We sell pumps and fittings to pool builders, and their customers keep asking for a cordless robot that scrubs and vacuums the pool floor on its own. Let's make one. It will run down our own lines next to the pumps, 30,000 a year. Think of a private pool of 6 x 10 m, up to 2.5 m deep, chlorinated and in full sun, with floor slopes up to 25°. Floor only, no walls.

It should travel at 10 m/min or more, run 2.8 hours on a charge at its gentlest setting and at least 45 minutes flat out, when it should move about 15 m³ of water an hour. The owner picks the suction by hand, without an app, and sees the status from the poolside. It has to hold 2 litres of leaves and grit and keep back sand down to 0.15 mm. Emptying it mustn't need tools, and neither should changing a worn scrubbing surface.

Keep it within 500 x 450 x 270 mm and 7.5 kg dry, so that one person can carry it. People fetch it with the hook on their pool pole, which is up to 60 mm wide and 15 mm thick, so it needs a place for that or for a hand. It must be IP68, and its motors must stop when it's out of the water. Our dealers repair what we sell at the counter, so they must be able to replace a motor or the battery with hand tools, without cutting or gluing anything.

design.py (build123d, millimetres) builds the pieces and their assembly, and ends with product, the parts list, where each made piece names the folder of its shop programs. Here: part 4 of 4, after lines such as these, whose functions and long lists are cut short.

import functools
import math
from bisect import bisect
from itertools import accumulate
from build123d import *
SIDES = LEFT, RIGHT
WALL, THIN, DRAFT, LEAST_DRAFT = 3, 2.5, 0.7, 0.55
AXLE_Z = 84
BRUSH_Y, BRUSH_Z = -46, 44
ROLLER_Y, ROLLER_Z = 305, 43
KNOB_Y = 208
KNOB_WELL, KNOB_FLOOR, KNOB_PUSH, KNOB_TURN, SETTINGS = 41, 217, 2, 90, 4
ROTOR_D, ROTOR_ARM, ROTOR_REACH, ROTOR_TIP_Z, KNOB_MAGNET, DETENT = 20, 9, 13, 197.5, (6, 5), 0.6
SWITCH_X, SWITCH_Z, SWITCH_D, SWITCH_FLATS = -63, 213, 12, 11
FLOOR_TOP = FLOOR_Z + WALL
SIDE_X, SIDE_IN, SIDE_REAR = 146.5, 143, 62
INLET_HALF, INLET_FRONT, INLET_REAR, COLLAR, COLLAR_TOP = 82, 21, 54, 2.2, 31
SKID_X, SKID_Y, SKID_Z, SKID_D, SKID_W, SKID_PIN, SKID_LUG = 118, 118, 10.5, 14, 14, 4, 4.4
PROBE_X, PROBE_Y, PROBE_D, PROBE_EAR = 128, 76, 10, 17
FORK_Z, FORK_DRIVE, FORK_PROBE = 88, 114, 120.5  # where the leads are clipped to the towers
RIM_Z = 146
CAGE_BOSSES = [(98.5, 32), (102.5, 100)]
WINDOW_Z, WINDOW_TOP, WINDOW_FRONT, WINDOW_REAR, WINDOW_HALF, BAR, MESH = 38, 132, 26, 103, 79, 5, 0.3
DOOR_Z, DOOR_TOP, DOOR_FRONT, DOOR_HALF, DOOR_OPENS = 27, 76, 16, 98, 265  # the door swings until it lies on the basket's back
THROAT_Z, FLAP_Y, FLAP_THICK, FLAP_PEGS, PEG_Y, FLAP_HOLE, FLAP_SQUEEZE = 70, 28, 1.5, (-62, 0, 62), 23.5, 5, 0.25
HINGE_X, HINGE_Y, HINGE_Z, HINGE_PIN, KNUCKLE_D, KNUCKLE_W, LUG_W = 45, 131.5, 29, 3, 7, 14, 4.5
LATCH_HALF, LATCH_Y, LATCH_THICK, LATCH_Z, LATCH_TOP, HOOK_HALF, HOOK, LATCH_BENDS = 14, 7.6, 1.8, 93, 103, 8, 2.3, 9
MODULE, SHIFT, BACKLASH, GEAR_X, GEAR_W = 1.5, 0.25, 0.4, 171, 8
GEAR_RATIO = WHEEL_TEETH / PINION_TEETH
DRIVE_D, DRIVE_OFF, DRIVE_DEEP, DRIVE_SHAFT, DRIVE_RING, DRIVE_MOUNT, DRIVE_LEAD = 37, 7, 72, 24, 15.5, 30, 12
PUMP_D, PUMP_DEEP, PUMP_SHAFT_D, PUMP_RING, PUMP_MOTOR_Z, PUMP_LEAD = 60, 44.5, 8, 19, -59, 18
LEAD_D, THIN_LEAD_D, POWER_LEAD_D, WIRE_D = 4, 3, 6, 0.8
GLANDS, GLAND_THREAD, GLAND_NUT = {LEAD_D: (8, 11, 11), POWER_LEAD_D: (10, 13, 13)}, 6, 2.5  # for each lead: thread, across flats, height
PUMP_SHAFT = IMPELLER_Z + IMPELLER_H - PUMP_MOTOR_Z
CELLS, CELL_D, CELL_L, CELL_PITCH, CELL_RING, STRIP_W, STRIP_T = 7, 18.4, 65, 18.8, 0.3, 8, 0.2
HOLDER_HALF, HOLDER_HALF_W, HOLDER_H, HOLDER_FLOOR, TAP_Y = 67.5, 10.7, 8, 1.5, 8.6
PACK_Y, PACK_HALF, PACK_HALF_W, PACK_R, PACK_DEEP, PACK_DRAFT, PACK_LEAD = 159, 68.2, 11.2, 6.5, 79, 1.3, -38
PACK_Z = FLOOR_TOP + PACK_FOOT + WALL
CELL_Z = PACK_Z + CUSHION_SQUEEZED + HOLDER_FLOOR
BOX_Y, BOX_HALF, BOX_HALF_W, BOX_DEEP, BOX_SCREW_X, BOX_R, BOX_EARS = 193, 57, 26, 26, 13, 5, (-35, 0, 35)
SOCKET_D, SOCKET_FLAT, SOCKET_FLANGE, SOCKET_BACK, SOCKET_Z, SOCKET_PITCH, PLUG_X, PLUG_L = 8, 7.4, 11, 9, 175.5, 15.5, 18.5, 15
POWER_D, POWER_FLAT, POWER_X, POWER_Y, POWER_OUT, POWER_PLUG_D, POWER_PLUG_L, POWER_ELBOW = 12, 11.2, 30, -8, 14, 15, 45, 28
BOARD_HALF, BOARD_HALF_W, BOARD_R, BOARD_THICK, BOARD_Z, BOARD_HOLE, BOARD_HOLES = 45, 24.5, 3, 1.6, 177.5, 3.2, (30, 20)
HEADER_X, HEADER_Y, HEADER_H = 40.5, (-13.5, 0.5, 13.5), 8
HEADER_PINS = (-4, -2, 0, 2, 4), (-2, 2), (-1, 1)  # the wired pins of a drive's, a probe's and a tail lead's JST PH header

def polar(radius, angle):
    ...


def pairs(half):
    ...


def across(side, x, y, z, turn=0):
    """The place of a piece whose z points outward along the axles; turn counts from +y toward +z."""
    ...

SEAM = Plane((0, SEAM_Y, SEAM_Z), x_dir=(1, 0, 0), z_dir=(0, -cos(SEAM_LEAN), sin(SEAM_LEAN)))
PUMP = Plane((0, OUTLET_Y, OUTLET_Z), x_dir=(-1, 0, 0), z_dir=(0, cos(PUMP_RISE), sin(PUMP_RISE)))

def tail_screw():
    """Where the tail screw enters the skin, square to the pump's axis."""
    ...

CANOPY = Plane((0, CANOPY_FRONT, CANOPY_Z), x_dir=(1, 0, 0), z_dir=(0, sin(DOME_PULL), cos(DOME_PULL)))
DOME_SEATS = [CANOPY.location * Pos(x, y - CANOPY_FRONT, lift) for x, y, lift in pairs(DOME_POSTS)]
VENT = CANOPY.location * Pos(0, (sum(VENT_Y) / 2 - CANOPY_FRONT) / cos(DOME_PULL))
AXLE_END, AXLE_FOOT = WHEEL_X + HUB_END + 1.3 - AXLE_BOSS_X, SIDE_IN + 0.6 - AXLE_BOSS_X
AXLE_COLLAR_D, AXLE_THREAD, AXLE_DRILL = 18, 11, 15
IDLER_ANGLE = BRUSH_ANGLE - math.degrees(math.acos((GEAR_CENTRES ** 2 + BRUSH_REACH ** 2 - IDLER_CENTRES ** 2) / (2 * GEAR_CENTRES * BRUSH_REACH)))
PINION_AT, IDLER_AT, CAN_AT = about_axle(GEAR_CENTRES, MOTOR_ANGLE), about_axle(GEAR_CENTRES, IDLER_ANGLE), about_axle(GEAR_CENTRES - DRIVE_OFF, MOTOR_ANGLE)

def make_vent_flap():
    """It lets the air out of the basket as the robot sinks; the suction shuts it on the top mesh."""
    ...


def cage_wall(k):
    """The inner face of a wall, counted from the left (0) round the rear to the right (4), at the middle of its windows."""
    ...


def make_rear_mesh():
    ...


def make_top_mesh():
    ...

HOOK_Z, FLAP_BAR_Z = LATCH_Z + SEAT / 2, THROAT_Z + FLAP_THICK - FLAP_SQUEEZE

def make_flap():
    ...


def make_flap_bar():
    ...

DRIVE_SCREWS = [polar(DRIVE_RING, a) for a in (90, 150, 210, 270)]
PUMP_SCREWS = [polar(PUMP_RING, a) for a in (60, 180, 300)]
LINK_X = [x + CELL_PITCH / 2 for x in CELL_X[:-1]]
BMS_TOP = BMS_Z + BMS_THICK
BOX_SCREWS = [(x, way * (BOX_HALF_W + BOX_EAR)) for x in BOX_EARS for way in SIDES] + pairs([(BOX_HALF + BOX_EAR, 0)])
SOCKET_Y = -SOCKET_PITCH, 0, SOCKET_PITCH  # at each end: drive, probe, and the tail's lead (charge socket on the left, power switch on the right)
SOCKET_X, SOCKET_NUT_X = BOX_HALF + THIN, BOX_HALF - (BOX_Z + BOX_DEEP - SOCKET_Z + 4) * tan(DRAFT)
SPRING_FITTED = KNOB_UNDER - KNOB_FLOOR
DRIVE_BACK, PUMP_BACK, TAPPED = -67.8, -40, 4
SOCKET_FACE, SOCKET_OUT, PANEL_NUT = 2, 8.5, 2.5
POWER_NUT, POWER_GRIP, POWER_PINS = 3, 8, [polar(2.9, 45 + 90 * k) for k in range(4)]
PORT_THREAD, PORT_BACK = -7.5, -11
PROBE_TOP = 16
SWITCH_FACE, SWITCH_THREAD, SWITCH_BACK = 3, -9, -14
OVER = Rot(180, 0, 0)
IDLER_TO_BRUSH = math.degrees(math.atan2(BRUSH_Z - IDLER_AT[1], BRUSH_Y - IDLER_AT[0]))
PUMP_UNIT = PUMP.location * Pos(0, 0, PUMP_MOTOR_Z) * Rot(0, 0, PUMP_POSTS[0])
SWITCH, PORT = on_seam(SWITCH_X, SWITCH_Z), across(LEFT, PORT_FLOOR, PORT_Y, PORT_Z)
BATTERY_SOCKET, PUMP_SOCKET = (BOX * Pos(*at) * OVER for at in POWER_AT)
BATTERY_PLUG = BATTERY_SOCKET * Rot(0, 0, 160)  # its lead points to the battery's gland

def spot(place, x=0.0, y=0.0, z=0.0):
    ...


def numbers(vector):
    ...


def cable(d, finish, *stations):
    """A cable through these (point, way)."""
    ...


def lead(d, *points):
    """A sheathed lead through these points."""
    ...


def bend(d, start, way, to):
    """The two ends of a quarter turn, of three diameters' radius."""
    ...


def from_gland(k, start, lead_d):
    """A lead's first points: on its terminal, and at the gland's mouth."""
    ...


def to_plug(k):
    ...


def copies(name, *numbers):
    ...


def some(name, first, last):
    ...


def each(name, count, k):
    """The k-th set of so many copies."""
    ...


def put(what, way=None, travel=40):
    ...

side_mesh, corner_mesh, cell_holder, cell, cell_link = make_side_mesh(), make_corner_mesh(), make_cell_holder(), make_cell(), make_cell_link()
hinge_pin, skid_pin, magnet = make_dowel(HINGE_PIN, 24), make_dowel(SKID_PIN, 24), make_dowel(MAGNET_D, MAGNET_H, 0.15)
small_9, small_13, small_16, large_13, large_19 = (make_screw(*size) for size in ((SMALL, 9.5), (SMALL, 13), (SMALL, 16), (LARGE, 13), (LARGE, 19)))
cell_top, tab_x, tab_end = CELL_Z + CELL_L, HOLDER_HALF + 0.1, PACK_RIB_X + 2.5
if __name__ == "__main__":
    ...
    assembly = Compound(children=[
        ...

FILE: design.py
        Pos(0, 0, THROAT_Z) * make_flap(),  # Flap-1
        Pos(0, PEG_Y, FLAP_BAR_Z) * make_flap_bar(),  # Flap bar-1
        *[Pos(x, PEG_Y, FLAP_BAR_Z + THIN) * small_9 for x in FLAP_PEGS],  # Flap screw
        *[cage_wall(k) * side_mesh for k in (0, 4)],  # Side mesh
        *[cage_wall(k) * corner_mesh for k in (1, 3)],  # Corner mesh
        cage_wall(2) * make_rear_mesh(),  # Rear mesh-1
        VENT * make_top_mesh(),  # Top mesh-1
        VENT * Pos(0, 0, MESH) * make_vent_flap(),  # Vent flap-1
        *[across(side, HINGE_X - 12, HINGE_Y, HINGE_Z) * hinge_pin for side in SIDES],  # Hinge pin
        *[seat * Pos(0, 0, -WALL) * OVER * small_9 for seat in DOME_SEATS],  # Dome screw
        *[Pos(x, y, RIM_Z + WALL) * small_9 for x, y in pairs(CAGE_BOSSES)],  # Cage screw
    ])

    UP, FRONT, BACK, X = Vector(0, 0, 1), Vector(0, -1, 0), Vector(0, 1, 0), Vector(1, 0, 0)
    JET, HANDS = PUMP.z_dir, (("left", X), ("right", -X))
    WHITE, BLACK, GLOSS, GREY, STEEL, WIRE = "white plastic", "black plastic", "#101012 plastic", "#3c3a3e plastic", "stainless steel", "red plastic"
    made = {
        ("ASA", WHITE): ["Main body", "Tail cover", "Bay", "Wheel cover", "Brush cover", "Left cheek", "Right cheek", "Deflector"],
        ("ASA", GLOSS): ["Wheel trim", "Knob"],
        ("ASA", GREY): ["Left trim", "Right trim"],
        ("ABS", BLACK): ["Bottom", "Filter bracket", "Brush holder", "Brush cap", "Battery base", "Battery case", "Cell holder", "Knob rotor", "Flap bar"],
        ("PC", GLOSS): ["Dome", "Top cover"],
        ("PC", "#1585e0 plastic"): ["Dome strip"],
        ("PC", "grey plastic"): ["Controller box"],
        ("PC", "clear"): ["Controller lid", "Light guide"],
        ("PP", WHITE): ["Cage", "Door"],
        ("PP-GF30", "light grey plastic"): ["Pump cover", "Pump can", "Pump lid"],
        ("PP-GF30", BLACK): ["Drive can", "Drive lid"],
        ("PP-GF30", "#b01818 plastic"): ["Impeller"],
        ("acetal (POM)", WHITE): ["Wheel", "Wheel gear", "Idler", "Brush gear", "Roller hub", "Bottom roller"],
        ("TPU", "black rubber"): ["Tread", "Roller tread"],
        ("TPE", "black rubber"): ["Brush mat"],
        ("TPE", GREY): ["Port cover"],
        ("silicone", "grey rubber"): ["Flap", "Vent flap", "Bottom strip", "Inlet lip"],
        ("foam", "black rubber"): ["Cushion"],
        ("card", "#4f7d62 plastic"): ["Insulator"],
        ("fabric", "white fabric"): ["Side mesh", "Corner mesh", "Rear mesh", "Top mesh"],
        ("stainless steel 316", STEEL): ["Stub axle", "Idler pin"],
        ("sintered stainless steel", STEEL): ["Pinion", "Impeller insert"],
        ("stainless steel 304", STEEL): ["Knob spring"],
        ("FR4", "green"): ["Board"],
    }
    standard = {
        "TAPPING 2.9x9.5": ["Trim screw", "Tail screw", "Gear screw", "Wheel cover screw", "Case screw", "Brush cover screw", "Deflector screw",
                            "Controller lid screw", "Controller screw", "Board screw", "Knob screw", "Cage screw", "Bay screw", "Probe screw", "Cheek screw",
                            "Pump cover screw", "Battery case screw", "Dome screw", "Flap screw"],
        "TAPPING 2.9x13": ["Top cover screw"],
        "TAPPING 2.9x16": ["Battery screw"],
        "TAPPING 3.5x13": ["Body screw", "Drive screw", "Pump screw"],
        "TAPPING 3.5x19": ["Brush screw"],
        "ISO7045 M3x6": ["Shaft screw"], "ISO2338 6x30": ["Brush pin"], "ISO2338 8x80": ["Roller pin"],
        "ORING 42x2": ["Drive seal"], "ORING 65x2": ["Pump seal"],
        "MAGNET 6x5": ["Knob magnet"], "MAGNET 12x4": ["Bay magnet", "Door magnet"],  # epoxy-coated NdFeB
    }

    def unit(name, material, finish, grams, *threads):
        return {"bought": name, "material": material, "finish": finish, "grams": grams, **({"threads": list(threads)} if threads else {})}

    def thread(male, d, pitch, z0, z1, at=(0, 0)):
        return {"male": male, "d": d, "pitch": pitch, "from": numbers((*at, z0)), "to": numbers((*at, z1))}

    GEARMOTOR = "DC gear motor 37 mm, 24 V 8 W, 100:1, 100 rpm, 0.35 N m, with Hall encoder"
    PUMP_MOTOR = "flat brushless outer-rotor motor 60 mm in a shell, with built-in driver, 24 V 63 W input, 2500 rpm, 0.2 N m"
    POWER_SWITCH = "rotary on-off switch IP68, M12, 36 V 2 A, potted, with moulded lead and panel gasket"
    pieces = {name: {"folder": name.lower().replace(" ", "_"), "material": material, "finish": finish} for (material, finish), names in made.items() for name in names}
    pieces |= {name: {"bought": size, **({} if size.startswith(("ORING", "MAGNET")) else {"material": STEEL, "finish": STEEL})}
               for size, names in standard.items() for name in names}
    pieces["Stub axle"]["threads"] = [thread(False, 5, 0.8, AXLE_FOOT, AXLE_FOOT + AXLE_THREAD), thread(False, 5, 0.8, AXLE_END, AXLE_END - AXLE_THREAD)]
    pieces |= {
        "Drive motor": unit(GEARMOTOR, "steel", "steel", 203, *(thread(False, 3, 0.5, 0, -TAPPED, at) for at in DRIVE_SCREWS)),
        "Drive shaft": unit(GEARMOTOR, STEEL, STEEL, 7, thread(False, 3, 0.5, DRIVE_SHAFT - 0.2, DRIVE_SHAFT - 7)),
        "Pump motor": unit(PUMP_MOTOR, "steel", "blackened steel", 380, *(thread(False, 3, 0.5, 0, -TAPPED, at) for at in PUMP_SCREWS)),
        "Pump shaft": unit(PUMP_MOTOR, STEEL, STEEL, 13, thread(False, 3, 0.5, PUMP_SHAFT - 0.2, PUMP_SHAFT - 7)),
        "Motor screw": unit("sealing screw M3x6, pan head with O-ring, A4", STEEL, STEEL, 0.7, thread(True, 3, 0.5, 0, -6)),
        "Axle screw": unit("pan head screw M5x10 with locking patch, A4", STEEL, STEEL, 2.9, thread(True, 5, 0.8, 0, -10)),
        "Hinge pin": unit("hinge pin 3 x 24, smooth, knurled 4 long at one end, A4", STEEL, STEEL, 1.3),
        "Bottom roller pin": unit("axle pin 4 x 24, smooth, knurled 4 long at one end, A4", STEEL, STEEL, 2.4),
        "Axle washer": unit("heavy washer DIN7349 M5, A4", STEEL, STEEL, 2.4),
        "Shaft washer": unit("toothed lock washer 3.2 x 8, A4", STEEL, STEEL, 0.2),
        "Drive shaft seal": unit("rotary shaft seal 6 x 14 x 4, NBR", "rubber NBR", "black rubber", 1),
        "Pump shaft seal": unit("rotary shaft seal 8 x 14 x 4, NBR", "rubber NBR", "black rubber", 0.9),
        "Controller seal": unit("O-ring 105 x 2, silicone, 50 Shore A", "silicone", "grey rubber", 1.2),
        "Battery seal": unit("O-ring 98 x 2, silicone, 50 Shore A", "silicone", "grey rubber", 1.1),
        "Drive gland": unit("cable gland M8 x 1.25 with O-ring, IP68, for a lead of 3 to 5", "PA6", BLACK, 1.5, thread(True, 8, 1.25, 0, -GLAND_THREAD)),
        "Drive gland nut": unit("gland lock nut M8 x 1.25", "PA6", BLACK, 0.2, thread(False, 8, 1.25, 0, GLAND_NUT)),
        "Power gland": unit("cable gland M10 x 1.5 with O-ring, IP68, for a lead of 4 to 6.5", "PA6", BLACK, 2.2, thread(True, 10, 1.5, 0, -GLAND_THREAD)),
        "Power gland nut": unit("gland lock nut M10 x 1.5", "PA6", BLACK, 0.3, thread(False, 10, 1.5, 0, GLAND_NUT)),
        "Wheel bush": unit("flanged plain bush 12 x 14 x 9, flange 20, plastic", "acetal (POM)", "grey plastic", 0.8),
        "Roller bush": unit("flanged plain bush 8 x 10 x 7.5, flange 15, plastic", "acetal (POM)", "grey plastic", 0.5),
        "Brush bush": unit("flanged plain bush 6 x 8 x 6, flange 12, plastic", "acetal (POM)", "grey plastic", 0.3),
        "Cell": unit("lithium-ion cell 18650, 3.6 V 2.6 Ah, 10 A, steel can", "steel", "#3f7fd0 plastic", 46),
        "Cell ring": unit("self-adhesive fish paper insulating ring 18 x 10 x 0.3", "card", "#4f7d62 plastic", 0.06),
        "Cell link": unit("nickel cell strip 8 x 0.2, for two cells", "steel", "nickel", 0.35),
        "Plus tab": unit("nickel cell strip 8 x 0.2, short solder tab", "steel", "nickel", 0.35),
        "Minus tab": unit("nickel cell strip 8 x 0.2, long solder tab", "steel", "nickel", 1.3),
        "Protection board": unit("battery protection board 7S 25.2 V 10 A, with balancer, six sense wires and thermistor", "FR4", "green", 12),
        "Panel nut": unit("panel nut M8 x 0.5", "brass", "nickel", 1.1, thread(False, SOCKET_D, 0.5, 0, PANEL_NUT)),
        "Power socket nut": unit("panel nut M12 x 1", STEEL, STEEL, 1.4, thread(False, POWER_D, 1, 0, POWER_NUT)),
        "Charge socket": unit("DC panel socket 5.5 x 2.1, M8, IP68, 30 V 2 A, potted, with moulded lead and panel gasket", "brass", "nickel", 4,
                              thread(True, SOCKET_D, 0.75, 0, PORT_THREAD)),
        "Socket nut": unit("panel nut M8 x 0.75", STEEL, STEEL, 1.7, thread(False, SOCKET_D, 0.75, 0, 4)),
        "Power switch": unit(POWER_SWITCH, "PA6", BLACK, 9, thread(True, SWITCH_D, 1, 0, SWITCH_THREAD)),
        "Switch lever": unit(POWER_SWITCH, "PA6", BLACK, 1),
        "Switch nut": unit("panel nut M12 x 1", STEEL, STEEL, 2.5, thread(False, SWITCH_D, 1, 0, 3)),
        "Water probe": unit("potted water probe with two 316 electrodes, 3.3 V", "ABS", BLACK, 6),
    }
    # No plug fits a socket where it could do harm: each kind of lead has its own size, coding or number of poles.
    LEADS = {"Drive": 5, "Probe": 3, "Tail": 4}
    for name, poles in LEADS.items():
        pieces[f"{name} socket"] = unit(f"circular connector M8, {poles} poles, panel socket with O-ring and wired JST PH plug, IP68, 30 V 3 A", "brass", "nickel", 5,
                                        thread(True, SOCKET_D, 1, SOCKET_FACE, SOCKET_OUT), thread(True, SOCKET_D, 0.5, 0, -SOCKET_BACK))
        pieces[f"{name} plug"] = unit(f"circular connector M8, {poles} poles, angled plug, IP68, 30 V 3 A", "TPU", BLACK, 7, thread(False, SOCKET_D, 1, SOCKET_FACE, SOCKET_OUT))
    for name, coding, form in (("Battery", "T", "angled"), ("Pump", "L", "straight")):
        pieces[f"{name} socket"] = unit(f"power connector M12, {coding}-coded, 4 poles, board socket with O-ring, IP68, 63 V 12 A", "brass", "nickel", 14,
                                        thread(True, POWER_D, 1, 0, POWER_OUT))
        pieces[f"{name} plug"] = unit(f"power connector M12, {coding}-coded, 4 poles, {form} plug, IP68, 63 V 12 A", "TPU", BLACK, 16,
                                      thread(False, POWER_D, 1, POWER_OUT - POWER_GRIP, POWER_OUT))

    bodies = {"frame": ["Bottom-1"]}
    joints, couples, drives = [], [], []
    for k, (hand, out) in enumerate(HANDS):
        own = lambda *names: [f"{name}-{k + 1}" for name in names]
        bodies |= {
            f"{hand} wheel": own("Wheel", "Tread", "Wheel cover", "Wheel trim", "Wheel gear") + each("Wheel bush", 2, k) + each("Gear screw", 3, k) + each("Wheel cover screw", 3, k),
            f"{hand} pinion": own("Drive shaft", "Pinion", "Shaft washer", "Shaft screw"),
            f"{hand} idler": own("Idler"),
            f"{hand} brush": own("Brush holder", "Brush cap", "Brush bush", "Brush mat", "Brush gear", "Brush screw"),
            f"{hand} bottom roller": own("Bottom roller"),
        }
        axes = {"wheel": (GEAR_X, 0, AXLE_Z), "pinion": (GEAR_X, *PINION_AT), "idler": (GEAR_X, *IDLER_AT), "brush": (SIDE_IN / 2, BRUSH_Y, BRUSH_Z),
                "bottom roller": (SKID_X, SKID_Y, SKID_Z)}
        joints += [{"name": f"{hand} {name}", "type": "hinge", "on": "frame", "moves": f"{hand} {name}", "at": [out.X * x, y, z], "axis": [1, 0, 0]}
                   for name, (x, y, z) in axes.items()]
        couples += [{"follows": f"{hand} pinion", "drive": f"{hand} wheel", "ratio": -GEAR_RATIO, "between": own("Pinion", "Wheel gear")},
                    {"follows": f"{hand} idler", "drive": f"{hand} wheel", "ratio": -GEAR_RATIO, "between": own("Idler", "Wheel gear")},
                    {"follows": f"{hand} brush", "drive": f"{hand} idler", "ratio": -1, "between": own("Brush gear", "Idler")}]
        drives.append({"joint": f"{hand} wheel", "by": own("Drive motor", "Drive shaft"), "rated": 1.3, "peak": 4, "speed": 136})  # 12 m/min
    bodies |= {
        "roller": ["Roller hub-1", "Roller tread-1", *some("Roller bush", 1, 2)],
        "impeller": ["Pump shaft-1", "Impeller-1", "Impeller insert-1", "Shaft washer-3", "Shaft screw-3"],
        "knob": ["Knob-1", "Knob rotor-1", "Knob magnet-1", "Knob screw-1"],
        "switch": ["Switch lever-1"],
        "basket": ["Filter bracket-1", "Dome-1", "Dome strip-1", "Cage-1", "Rear mesh-1", "Top mesh-1", "Vent flap-1", *some("Side mesh", 1, 2), *some("Corner mesh", 1, 2),
                   *some("Hinge pin", 1, 2), *some("Dome screw", 1, 4), *some("Cage screw", 1, 4)],
        "door": ["Door-1", "Flap-1", "Flap bar-1", *some("Flap screw", 1, 3), *some("Door magnet", 1, 2)],
    }
    LIFT = 365

    joints += [
        {"name": "roller", "type": "hinge", "on": "frame", "moves": "roller", "at": [0, ROLLER_Y, ROLLER_Z], "axis": [1, 0, 0]},
        {"name": "impeller", "type": "hinge", "on": "frame", "moves": "impeller", "at": numbers(PUMP_UNIT.position), "axis": [0, JET.Y, JET.Z]},
        {"name": "knob", "type": "turn-slide", "on": "frame", "moves": "knob", "at": [0, KNOB_Y, KNOB_FLOOR], "axis": [0, 0, 1],
         "range": {"slide": [-KNOB_PUSH, 0], "turn": [0, KNOB_TURN]}, "after": {"knob.slide": -DETENT - 0.1}, "holds_by": ["Knob rotor-1", "Top cover-1"]},
        {"name": "switch", "type": "hinge", "on": "frame", "moves": "switch", "at": numbers(SWITCH.position), "axis": list(SEAM.z_dir), "range": [0, 90],
         "holds_by": ["Switch lever-1", "Power switch-1"]},  # on at 0, off at 90
        {"name": "basket", "type": "slide", "on": "frame", "moves": "basket", "at": [0, 70, RIM_Z], "axis": [0, 0, 1], "range": [0, LIFT], "loose": True},
        {"name": "door", "type": "hinge", "on": "basket", "moves": "door", "at": [0, HINGE_Y, HINGE_Z], "axis": [1, 0, 0], "range": [0, DOOR_OPENS],
         "after": {"basket": LIFT, "latch": LATCH_BENDS}, "holds_by": ["Door-1", "Cage-1"]},
    ]
    drives.append({"joint": "impeller", "by": ["Pump motor-1", "Pump shaft-1"], "rated": 0.2, "peak": 0.3, "speed": 15000})

    joins = [["Bottom strip-1", "Bottom-1", "press"], ["Port cover-1", "Left trim-1", "press"], ["Dome strip-1", "Dome-1", "glue"],
             ["Brush pin-1", "Brush cover-1", "clamp"], ["Roller tread-1", "Roller hub-1", "press"], ["Vent flap-1", "Filter bracket-1", "press"],
             ["Roller pin-1", "Left cheek-1", "press"], ["Roller pin-1", "Right cheek-1", "press"], ["Knob magnet-1", "Knob rotor-1", "glue"],
             ["Rear mesh-1", "Cage-1", "weld"], ["Top mesh-1", "Filter bracket-1", "weld"], ["Light guide-1", "Top cover-1", "glue"], ["Inlet lip-1", "Bay-1", "press"],
             ["Impeller-1", "Impeller insert-1", "overmould"], ["Insulator-1", "Protection board-1", "glue"], ["Plus tab-1", "Cell-1", "weld"], ["Minus tab-1", f"Cell-{CELLS}", "weld"],
             ["Protection board-1", "Plus tab-1", "solder"], ["Protection board-1", "Minus tab-1", "solder"],
             ["Battery socket-1", "Board-1", "solder"], ["Pump socket-1", "Board-1", "solder"]]
    joins += [[f"Cell link-{n}", f"Cell-{n + j}", "weld"] for n in range(1, CELLS) for j in (0, 1)]
    joins += [[f"Cell ring-{n}", f"Cell-{n}", "glue"] for n in range(1, CELLS + 1)]
    shaft_seals = [each("Drive shaft seal", 2, 0), each("Drive shaft seal", 2, 1), each("Pump shaft seal", 2, 0)]
    joins += [[seal, lid, "press"] for seals, lid in zip(shaft_seals, ("Drive lid-1", "Drive lid-2", "Pump lid-1")) for seal in seals]
    for n in (1, 2):
        joins += [[f"{a}-{n}", f"{b}-{n}", how] for a, b, how in (("Tread", "Wheel", "press"), ("Wheel trim", "Wheel cover", "snap"), ("Brush mat", "Brush holder", "press"),
                                                                 ("Brush cap", "Brush holder", "weld"), ("Brush bush", "Brush cap", "press"))]
        joins += [[f"{a}-{n}", f"{b}-1", how] for a, b, how in (("Idler pin", "Bottom", "press"), ("Bottom roller pin", "Bottom", "press"), ("Hinge pin", "Cage", "press"),
                                                               ("Roller bush", "Roller hub", "press"), ("Side mesh", "Cage", "weld"), ("Bay magnet", "Bay", "glue"),
                                                               ("Corner mesh", "Cage", "weld"), ("Door magnet", "Door", "press"), ("Stub axle", "Bottom", "press"),
                                                               ("Cushion", "Battery base", "glue"))]
        joins += [[bush, f"Wheel-{n}", "press"] for bush in each("Wheel bush", 2, n - 1)]

    def sealed_motor(k, kind, n, screws, case_screws, gland, rotor, out):
        """The steps that seal a motor in its case and put the pinion or impeller on its shaft."""
        return [put(f"{kind} lid-{n}"), *(put(seal, out) for seal in shaft_seals[k]), put([f"{kind} motor-{n}", f"{kind} shaft-{n}"], -out), put(screws, out),
                {"group": f"can {k + 1}", "steps": [put(f"{kind} can-{n}"), put(f"{gland}-{n}", -out), put(f"{gland} nut-{n}", out, 80), put(f"{kind} seal-{n}", out)]},
                put(f"@can {k + 1}", -out, 90), put(case_screws, out), put(rotor, out), put(f"Shaft washer-{k + 1}", out), put(f"Shaft screw-{k + 1}", out)]

    order = [put("Bottom-1"), put("Bottom strip-1", -UP), put(some("Bottom roller", 1, 2), -UP), put(some("Water probe", 1, 2), UP), put(some("Probe screw", 1, 2), UP)]
    for k, (hand, out) in enumerate(HANDS):
        n = k + 1
        order += [put(f"Bottom roller pin-{n}", out), put(f"Stub axle-{n}", out), put(f"Axle washer-{2 * n - 1}", -out), put(f"Axle screw-{2 * n - 1}", -out),
                  {"group": f"{hand} drive", "steps": sealed_motor(k, "Drive", n, each("Motor screw", 4, k), each("Case screw", 4, k), "Drive gland", f"Pinion-{n}", out)},
                  put(f"@{hand} drive", out, 100), put(each("Drive screw", 2, k), out), put(f"Idler-{n}", out), put(f"Idler pin-{n}", out)]
    order += [
        *({"group": f"cell {n}", "steps": [put(f"Cell-{n}"), put(f"Cell ring-{n}", UP if n % 2 else -UP)]} for n in range(1, CELLS + 1)),
        {"group": "cells", "steps": [put("Cell holder-1"), *(put(f"@cell {n}", UP) for n in range(1, CELLS + 1)), put("Cell holder-2", UP), put(copies("Cell link", 1, 3, 5), -UP),
                                     put(copies("Cell link", 2, 4, 6), UP), put("Insulator-1", UP), put("Protection board-1", UP), put("Plus tab-1", -X), put("Minus tab-1", X)]},
        {"group": "battery case", "steps": [put("Battery case-1"), put("Power gland-2", UP), put("Power gland nut-2", -UP, 90)]},
        {"group": "battery", "steps": [put("Battery base-1"), put(some("Cushion", 1, 2), UP), put("Battery seal-1", UP), put("@cells", UP), put("@battery case", UP, 90),
                                       put(some("Battery case screw", 1, 4), -UP)]},
        put("@battery", UP, 100), put(some("Battery screw", 1, 2), UP),
        {"group": "impeller", "steps": [put("Impeller insert-1"), put("Impeller-1", JET)]},
        {"group": "pump motor", "steps": sealed_motor(2, "Pump", 1, some("Motor screw", 9, 11), some("Case screw", 9, 14), "Power gland", "@impeller", JET)},
        {"group": "board", "steps": [put("Board-1"), put(["Battery socket-1", "Pump socket-1"], -UP)]},
        {"group": "controller", "steps": [put("Controller box-1"), *(put([f"{name} socket-{k + 1}" for name in LEADS], out) for k, (_, out) in enumerate(HANDS)),
                                          put(each("Panel nut", 3, 0), -X, 12), put(each("Panel nut", 3, 1), X, 12), put("@board", UP), put(some("Board screw", 1, 4), UP),
                                          put(some("Power socket nut", 1, 2), -UP), put("Controller seal-1", UP), put("Controller lid-1", UP),
                                          put(some("Controller lid screw", 1, len(BOX_SCREWS)), UP)]},
        {"group": "pump", "steps": [put("Pump cover-1"), put("@controller", UP), put(some("Controller screw", 1, 2), -UP, 20), put("@pump motor", -JET, 160),
                                    put(some("Pump screw", 1, 3), -JET), put("Deflector-1", JET), put(some("Deflector screw", 1, 3), JET)]},
        put("@pump", UP, 120), put(some("Pump cover screw", 1, 4), UP), put(["Battery plug-1", "Pump plug-1"], -UP, 10),
        # The plugs of switch and charge socket hang on the tail's leads, and go in just before the tail is lowered
        *(put([f"{name} plug-{k + 1}" for name in LEADS], out, 15) for k, (_, out) in enumerate(HANDS)),
        {"group": "bay", "steps": [put("Bay-1"), put(some("Bay magnet", 1, 2), -UP), put("Inlet lip-1", UP)]},
        put("@bay", UP, 190), put(some("Bay screw", 1, 4), UP), put("Main body-1", UP, 200), put(some("Body screw", 1, 6), -UP, 130),
        {"group": "top cover", "steps": [put("Top cover-1"), put("Knob spring-1", UP), put("Knob-1", UP), put("Knob rotor-1", -UP), put("Knob screw-1", -UP),
                                         put("Knob magnet-1", -UP), {"put": ["Light guide-1"], "path": [[0, -4, 0], [0, 0, -30]]},
                                         put(["Power switch-1", "Switch lever-1"], SEAM.z_dir), put("Switch nut-1", -SEAM.z_dir, 14)]},
        {"group": "left trim", "steps": [put("Left trim-1"), put("Charge socket-1", X), put("Socket nut-1", -X, 15), put("Port cover-1", X)]},
        {"group": "tail", "steps": [put("Tail cover-1"), put("@top cover", UP), put("@left trim", X), put("Right trim-1", -X),
                                    put(copies("Trim screw", 1, 5), -UP), put(copies("Trim screw", 2, 3, 4, 6, 7, 8), -JET)]},
        put("@tail", UP, 220), put(some("Top cover screw", 1, 2), FRONT),
        *({"group": f"{hand} brush", "steps": [put(f"Brush holder-{k + 1}"), put(f"Brush cap-{k + 1}", -out), put(f"Brush bush-{k + 1}", -out), put(f"Brush mat-{k + 1}", out, 140)]}
          for k, (hand, out) in enumerate(HANDS)),
        {"group": "brushes", "steps": [put("Brush pin-1"), put("@left brush", X), put("@right brush", -X)]},
        {"put": ["@brushes"], "path": [[0, -3.5, 0], [0, 0, -100]]}, put("Brush cover-1", FRONT), put(some("Brush cover screw", 1, 2), FRONT),
    ]
    for k, (hand, out) in enumerate(HANDS):
        n = k + 1
        order += [put(f"Brush gear-{n}", out, 50), put(f"Brush screw-{n}", out, 60),
                  {"group": f"{hand} wheel", "steps": [put(f"Wheel-{n}"), put(f"Wheel gear-{n}", -out), put(each("Gear screw", 3, k), -out), put(f"Wheel bush-{2 * n - 1}", -out),
                                                       put(f"Wheel bush-{2 * n}", out), put(f"Tread-{n}", out)]},
                  put(f"@{hand} wheel", out, 50), put(f"Axle washer-{2 * n}", out), put(f"Axle screw-{2 * n}", out), put(f"Wheel cover-{n}", out),
                  put(each("Wheel cover screw", 3, k), out), put(f"Wheel trim-{n}", out)]
    order += [
        {"group": "roller", "steps": [put("Roller hub-1"), put("Roller tread-1", X, 75), put("Roller bush-1", X), put("Roller bush-2", -X), put("Roller pin-1", X, 85),
                                      put("Left cheek-1", X), put("Right cheek-1", -X)]},
        {"put": ["@roller"], "path": [numbers(-JET * 11), [0, 0, -90]]}, put(some("Cheek screw", 1, 4), -UP), put("Tail screw-1", tail_screw().z_dir),
        {"group": "door", "steps": [put("Door-1"), put(some("Door magnet", 1, 2), UP), put("Flap-1", UP), put("Flap bar-1", UP), put(some("Flap screw", 1, 3), UP)]},
        {"group": "cage", "steps": [put("Cage-1"), put("Side mesh-1", -X), put("Side mesh-2", X), put(some("Corner mesh", 1, 2), FRONT), put("Rear mesh-1", FRONT)]},
        {"group": "basket", "steps": [put("Filter bracket-1"), put("Top mesh-1", UP), put("Vent flap-1", UP), put("@cage", -UP), put(some("Cage screw", 1, 4), UP),
                                      put("Dome-1", UP, 100), put(some("Dome screw", 1, 4), -CANOPY.z_dir), put("Dome strip-1", FRONT),
                                      {"put": ["@door"], "turn": {"at": [0, LATCH_Y + LATCH_THICK + HOOK, LATCH_Z], "axis": [1, 0, 0], "angle": -2}, "path": [[0, -HOOK, 0], [0, 0, -90]]},
                                      put("Hinge pin-1", X), put("Hinge pin-2", -X)]},
        put("@basket", UP, LIFT),
    ]

    # Supply: seven 18650 cells in series, 25.2 V, 2.6 Ah, 10 A. Their protection board has both end tabs, a sense wire to each of the six links and a thermistor.
    # The battery lead (1 mm2 cores, 12 A plug) goes to the controller. There an 8 A fuse and a P-channel MOSFET feed the 25 V rail.
    # The power switch, on its own lead, carries only that MOSFET's gate current; opening it stops all three motors.
    # The motors' peaks add up to 6.7 A on a flat pack (21 V): 4.7 A for the pump and 1 A for each drive.
    # A step-down regulator gives 3.3 V, 0.5 A to the microcontroller, the gyro, the Hall sensors, the encoders and the probes.
    # Each drive motor has a DRV8871 bridge, which limits it to 1 A (4 N m at the wheel); its lead (3 A plug) also carries the encoder's supply and signal.
    # The pump motor (2.5 A) has its driver built in; its lead (1 mm2 cores, 12 A plug) carries the 25 V rail, the PWM command and the speed signal.
    # It loses 11 W, which leave through lid and can (2 K/W) into the stream: its shell runs 22 K over the water.
    # Each water probe has a lead to an analog input, behind a series resistor.
    # The charge socket (29.4 V, 1 A) feeds the battery's side of the MOSFET through a diode, so the pack charges with the robot off;
    # the microcontroller senses the charger, and then holds all motors still. Charge lead and switch lead use different poles of their plugs.
    # Every lead outside the controller is sheathed and holds both poles: five cores to a drive motor, four to the pump, two to all else.
    cables = []
    for k, side in enumerate(SIDES):
        out = lambda *points: [(side * x, y, z) for x, y, z in points]
        cables += [lead(LEAD_D, *from_gland(k, 64.3 - DRIVE_DEEP - WALL, LEAD_D),
                        *out((59.5, -20, 107), (55.5, -15, 99), (59.5, -10.5, 90.5), (69, -8, 87), (98, -7, FORK_Z), (110, -1, FORK_Z)),
                        *out(*((FORK_DRIVE, y, FORK_Z) for y in (12, 35, 80, 120, 131, 138)), (113, 150, 90.5), (106, 163, 102), (90, 176, 126)), *to_plug(3 * k)),
                   lead(THIN_LEAD_D, *out((PROBE_X, PROBE_Y, FLOOR_TOP + PROBE_TOP), (PROBE_X, PROBE_Y, 45), (122, 92, 76), *((FORK_PROBE, y, FORK_Z) for y in (118, 131, 140)),
                                          (111, 168, 94), (90, 189, 122)), *to_plug(3 * k + 1))]
        back, header, rise = SOCKET_X - SOCKET_BACK, BOARD_Z + BOARD_THICK + HEADER_H, BOARD_HALF + 2.5
        for y, to, pins in zip(SOCKET_Y, HEADER_Y, HEADER_PINS):  # each socket's wires come up past the board's end, and are plugged in from above
            for pin in pins:
                near, far = BOX_Y + y + pin / 2, BOX_Y + to + pin
                points = out((back, near, SOCKET_Z), (rise, near, SOCKET_Z + 3), (rise, far, header), (HEADER_X, far, header))
                cables.append(cable(WIRE_D, WIRE, *zip(points, (-X * side, UP, UP, -UP))))
    pad_z, turn = BMS_TOP + 1.9, 3 * WIRE_D
    for k, x in enumerate(LINK_X):  # the sense wires; those of the lower links rise between the cells
        z = cell_top + STRIP_T + WIRE_D / 2 if k % 2 else CELL_Z - STRIP_T - WIRE_D / 2
        foot, head = bend(WIRE_D, (x, PACK_Y + TAP_Y - turn, z), BACK, UP), bend(WIRE_D, (x, PACK_Y + TAP_Y, pad_z - turn), UP, FRONT)
        cables.append(cable(WIRE_D, WIRE, ((x, PACK_Y + 2, z), BACK), *foot, *head[k % 2:], ((x, PACK_Y + 5.4, pad_z), FRONT)))
    (pump_end, pump_mouth), (pack_end, pack_mouth) = from_gland(2, -PUMP_BACK - PUMP_DEEP - WALL, POWER_LEAD_D), from_gland(3, BMS_TOP - PACK_Z - PACK_DEEP - WALL, POWER_LEAD_D)
    sideways, plug_way = bend(POWER_LEAD_D, pump_mouth, -JET, -X), BATTERY_PLUG.position - spot(BATTERY_PLUG, 1)
    cables += [
        cable(WIRE_D, WIRE, ((LINK_X[2], PACK_Y - 5.4, pad_z), FRONT), *bend(WIRE_D, (LINK_X[2], PACK_Y - TAP_Y + turn, pad_z), FRONT, -UP),
              ((LINK_X[2], PACK_Y - TAP_Y, 85), -UP), ((LINK_X[2], PACK_Y - 2, 65), -UP)),  # the thermistor, wedged between two cells
        cable(POWER_LEAD_D, "black rubber", (pack_end, UP), *bend(POWER_LEAD_D, pack_mouth, UP, plug_way), (spot(BATTERY_PLUG, POWER_ELBOW, 0, POWER_ELBOW), plug_way)),
        cable(POWER_LEAD_D, "black rubber", (pump_end, -JET), sideways[0], *bend(POWER_LEAD_D, *sideways[1], UP), ((-36, 184.5, 85), UP), (spot(PUMP_SOCKET, 0, 0, POWER_PLUG_L), UP)),
        # These two have slack, so that the tail can be lifted to unplug them.
        lead(THIN_LEAD_D, spot(PORT, 0, 0, PORT_BACK), spot(PORT, 0, 0, PORT_BACK - 1), (45, 298.5, 74), (42, 290, 73), (52, 274, 62), (76, 252, 58), (90, 232, 80), (86, 214, 122), *to_plug(2)),
        lead(THIN_LEAD_D, spot(SWITCH, 0, 0, SWITCH_BACK), spot(SWITCH, 0, 0, SWITCH_BACK - 1), (-64.2, 176, 202.2), (-71, 183.5, 200.2), (-81, 190, 194), (-88, 194, 178), (-99, 198, 150),
             (-115, 202, 112), (-115, 204, 93), (-111, 206, 84), (-102, 208, 80), (-93, 209, 84), (-89, 209, 93), (-87, 209, 106), (-83, 208.5, 128), *to_plug(5)),
    ]

    # A jammed brush, driven backward at the bridge's limit, pushes the idler out of both its meshes.
    jam = (Vector(0, *polar(1, IDLER_ANGLE)) - Vector(0, *polar(1, IDLER_TO_BRUSH))).normalized()

    product = {
        "name": "Cordless pool cleaning robot",
        "yearly": 30000,
        "pieces": pieces,
        "bodies": bodies,
        "joins": joins,
        "joints": joints,
        "couples": couples,
        "drives": drives,
        "stops": [{"joint": "basket", "at": 0, "between": ["Filter bracket-1", "Bay-1"]}, {"joint": "door", "at": DOOR_OPENS, "between": ["Door-1", "Filter bracket-1"]},
                  {"joint": "knob.slide", "at": -KNOB_PUSH, "between": ["Knob-1", "Top cover-1"]}, {"joint": "knob.slide", "at": 0, "between": ["Knob rotor-1", "Top cover-1"]},
                  *({"joint": "knob.turn", "at": at, "between": ["Knob-1", "Top cover-1"]} for at in (0, KNOB_TURN))],
        "limbs": [{"name": "latch", "of": "Door-1", "box": [[-LATCH_HALF - 1, LATCH_Y - 1, DOOR_TOP + 0.5], [LATCH_HALF + 1, LATCH_Y + 5, LATCH_TOP + 1]],
                   "at": [0, LATCH_Y, DOOR_TOP + 0.5], "axis": [1, 0, 0], "range": [0, LATCH_BENDS]},
                  {"name": "flap", "of": "Flap-1", "box": [[-DOOR_HALF, FLAP_Y, -1], [DOOR_HALF, INLET_REAR + 10, 3]], "at": [0, FLAP_Y, THROAT_Z + FLAP_THICK], "axis": [1, 0, 0], "range": [0, 70]}],
        "springs": [{"copy": "Knob spring-1", "from": ["frame", [0, KNOB_Y, KNOB_FLOOR]], "to": ["knob", [0, KNOB_Y, KNOB_FLOOR + SPRING_FITTED]]}],
        # The brushes' fins bend on the floor and sweep it at twice the travel speed; the bottom rollers clear it by 3.5 and run only over drains and edges.
        "rolls": {"along": [0, -1, 0], "wheels": [["left wheel", "Tread-1"], ["right wheel", "Tread-2"], ["roller", "Roller tread-1"]]},
        "cables": cables,
        "order": order,
        "show": [{"move": {"knob.slide": -1}, "seconds": 0.1}, {"move": {"knob.turn": 60}, "seconds": 0.6}, {"move": {"knob.slide": 0}, "seconds": 0.1},
                 {"move": {"roll": 450, "impeller": 2880, "flap": 60}, "seconds": 2.6, "steady": True},
                 {"move": {"flap": 0, "basket": LIFT}, "seconds": 1.2},
                 {"move": {"latch": LATCH_BENDS, "switch": 90}, "seconds": 0.3}, {"move": {"door": 80}, "seconds": 0.7}, {"move": {"door": 0}, "seconds": 0.6},
                 {"move": {"latch": 0}, "seconds": 0.2}, {"move": {"basket": 0}, "seconds": 0.9}],
        # The knob sets the pump's speed. Its lowest setting (1500 rpm, 9 m3/h) takes 23 W in all and runs 2.8 h; its highest (2500 rpm, 15 m3/h) takes 75 W and runs 50 min.
        "spec": {"size": [400, 440, 238], "grams": 6500, "volts": 25.2, "watts": 23, "ip": 68, "run_hours": 2.8,
                 "loads": [{"on": "Idler pin-1", "newtons": 193, "way": numbers(jam), "at": numbers((GEAR_X + GEAR_W / 2, *IDLER_AT))}]},
    }
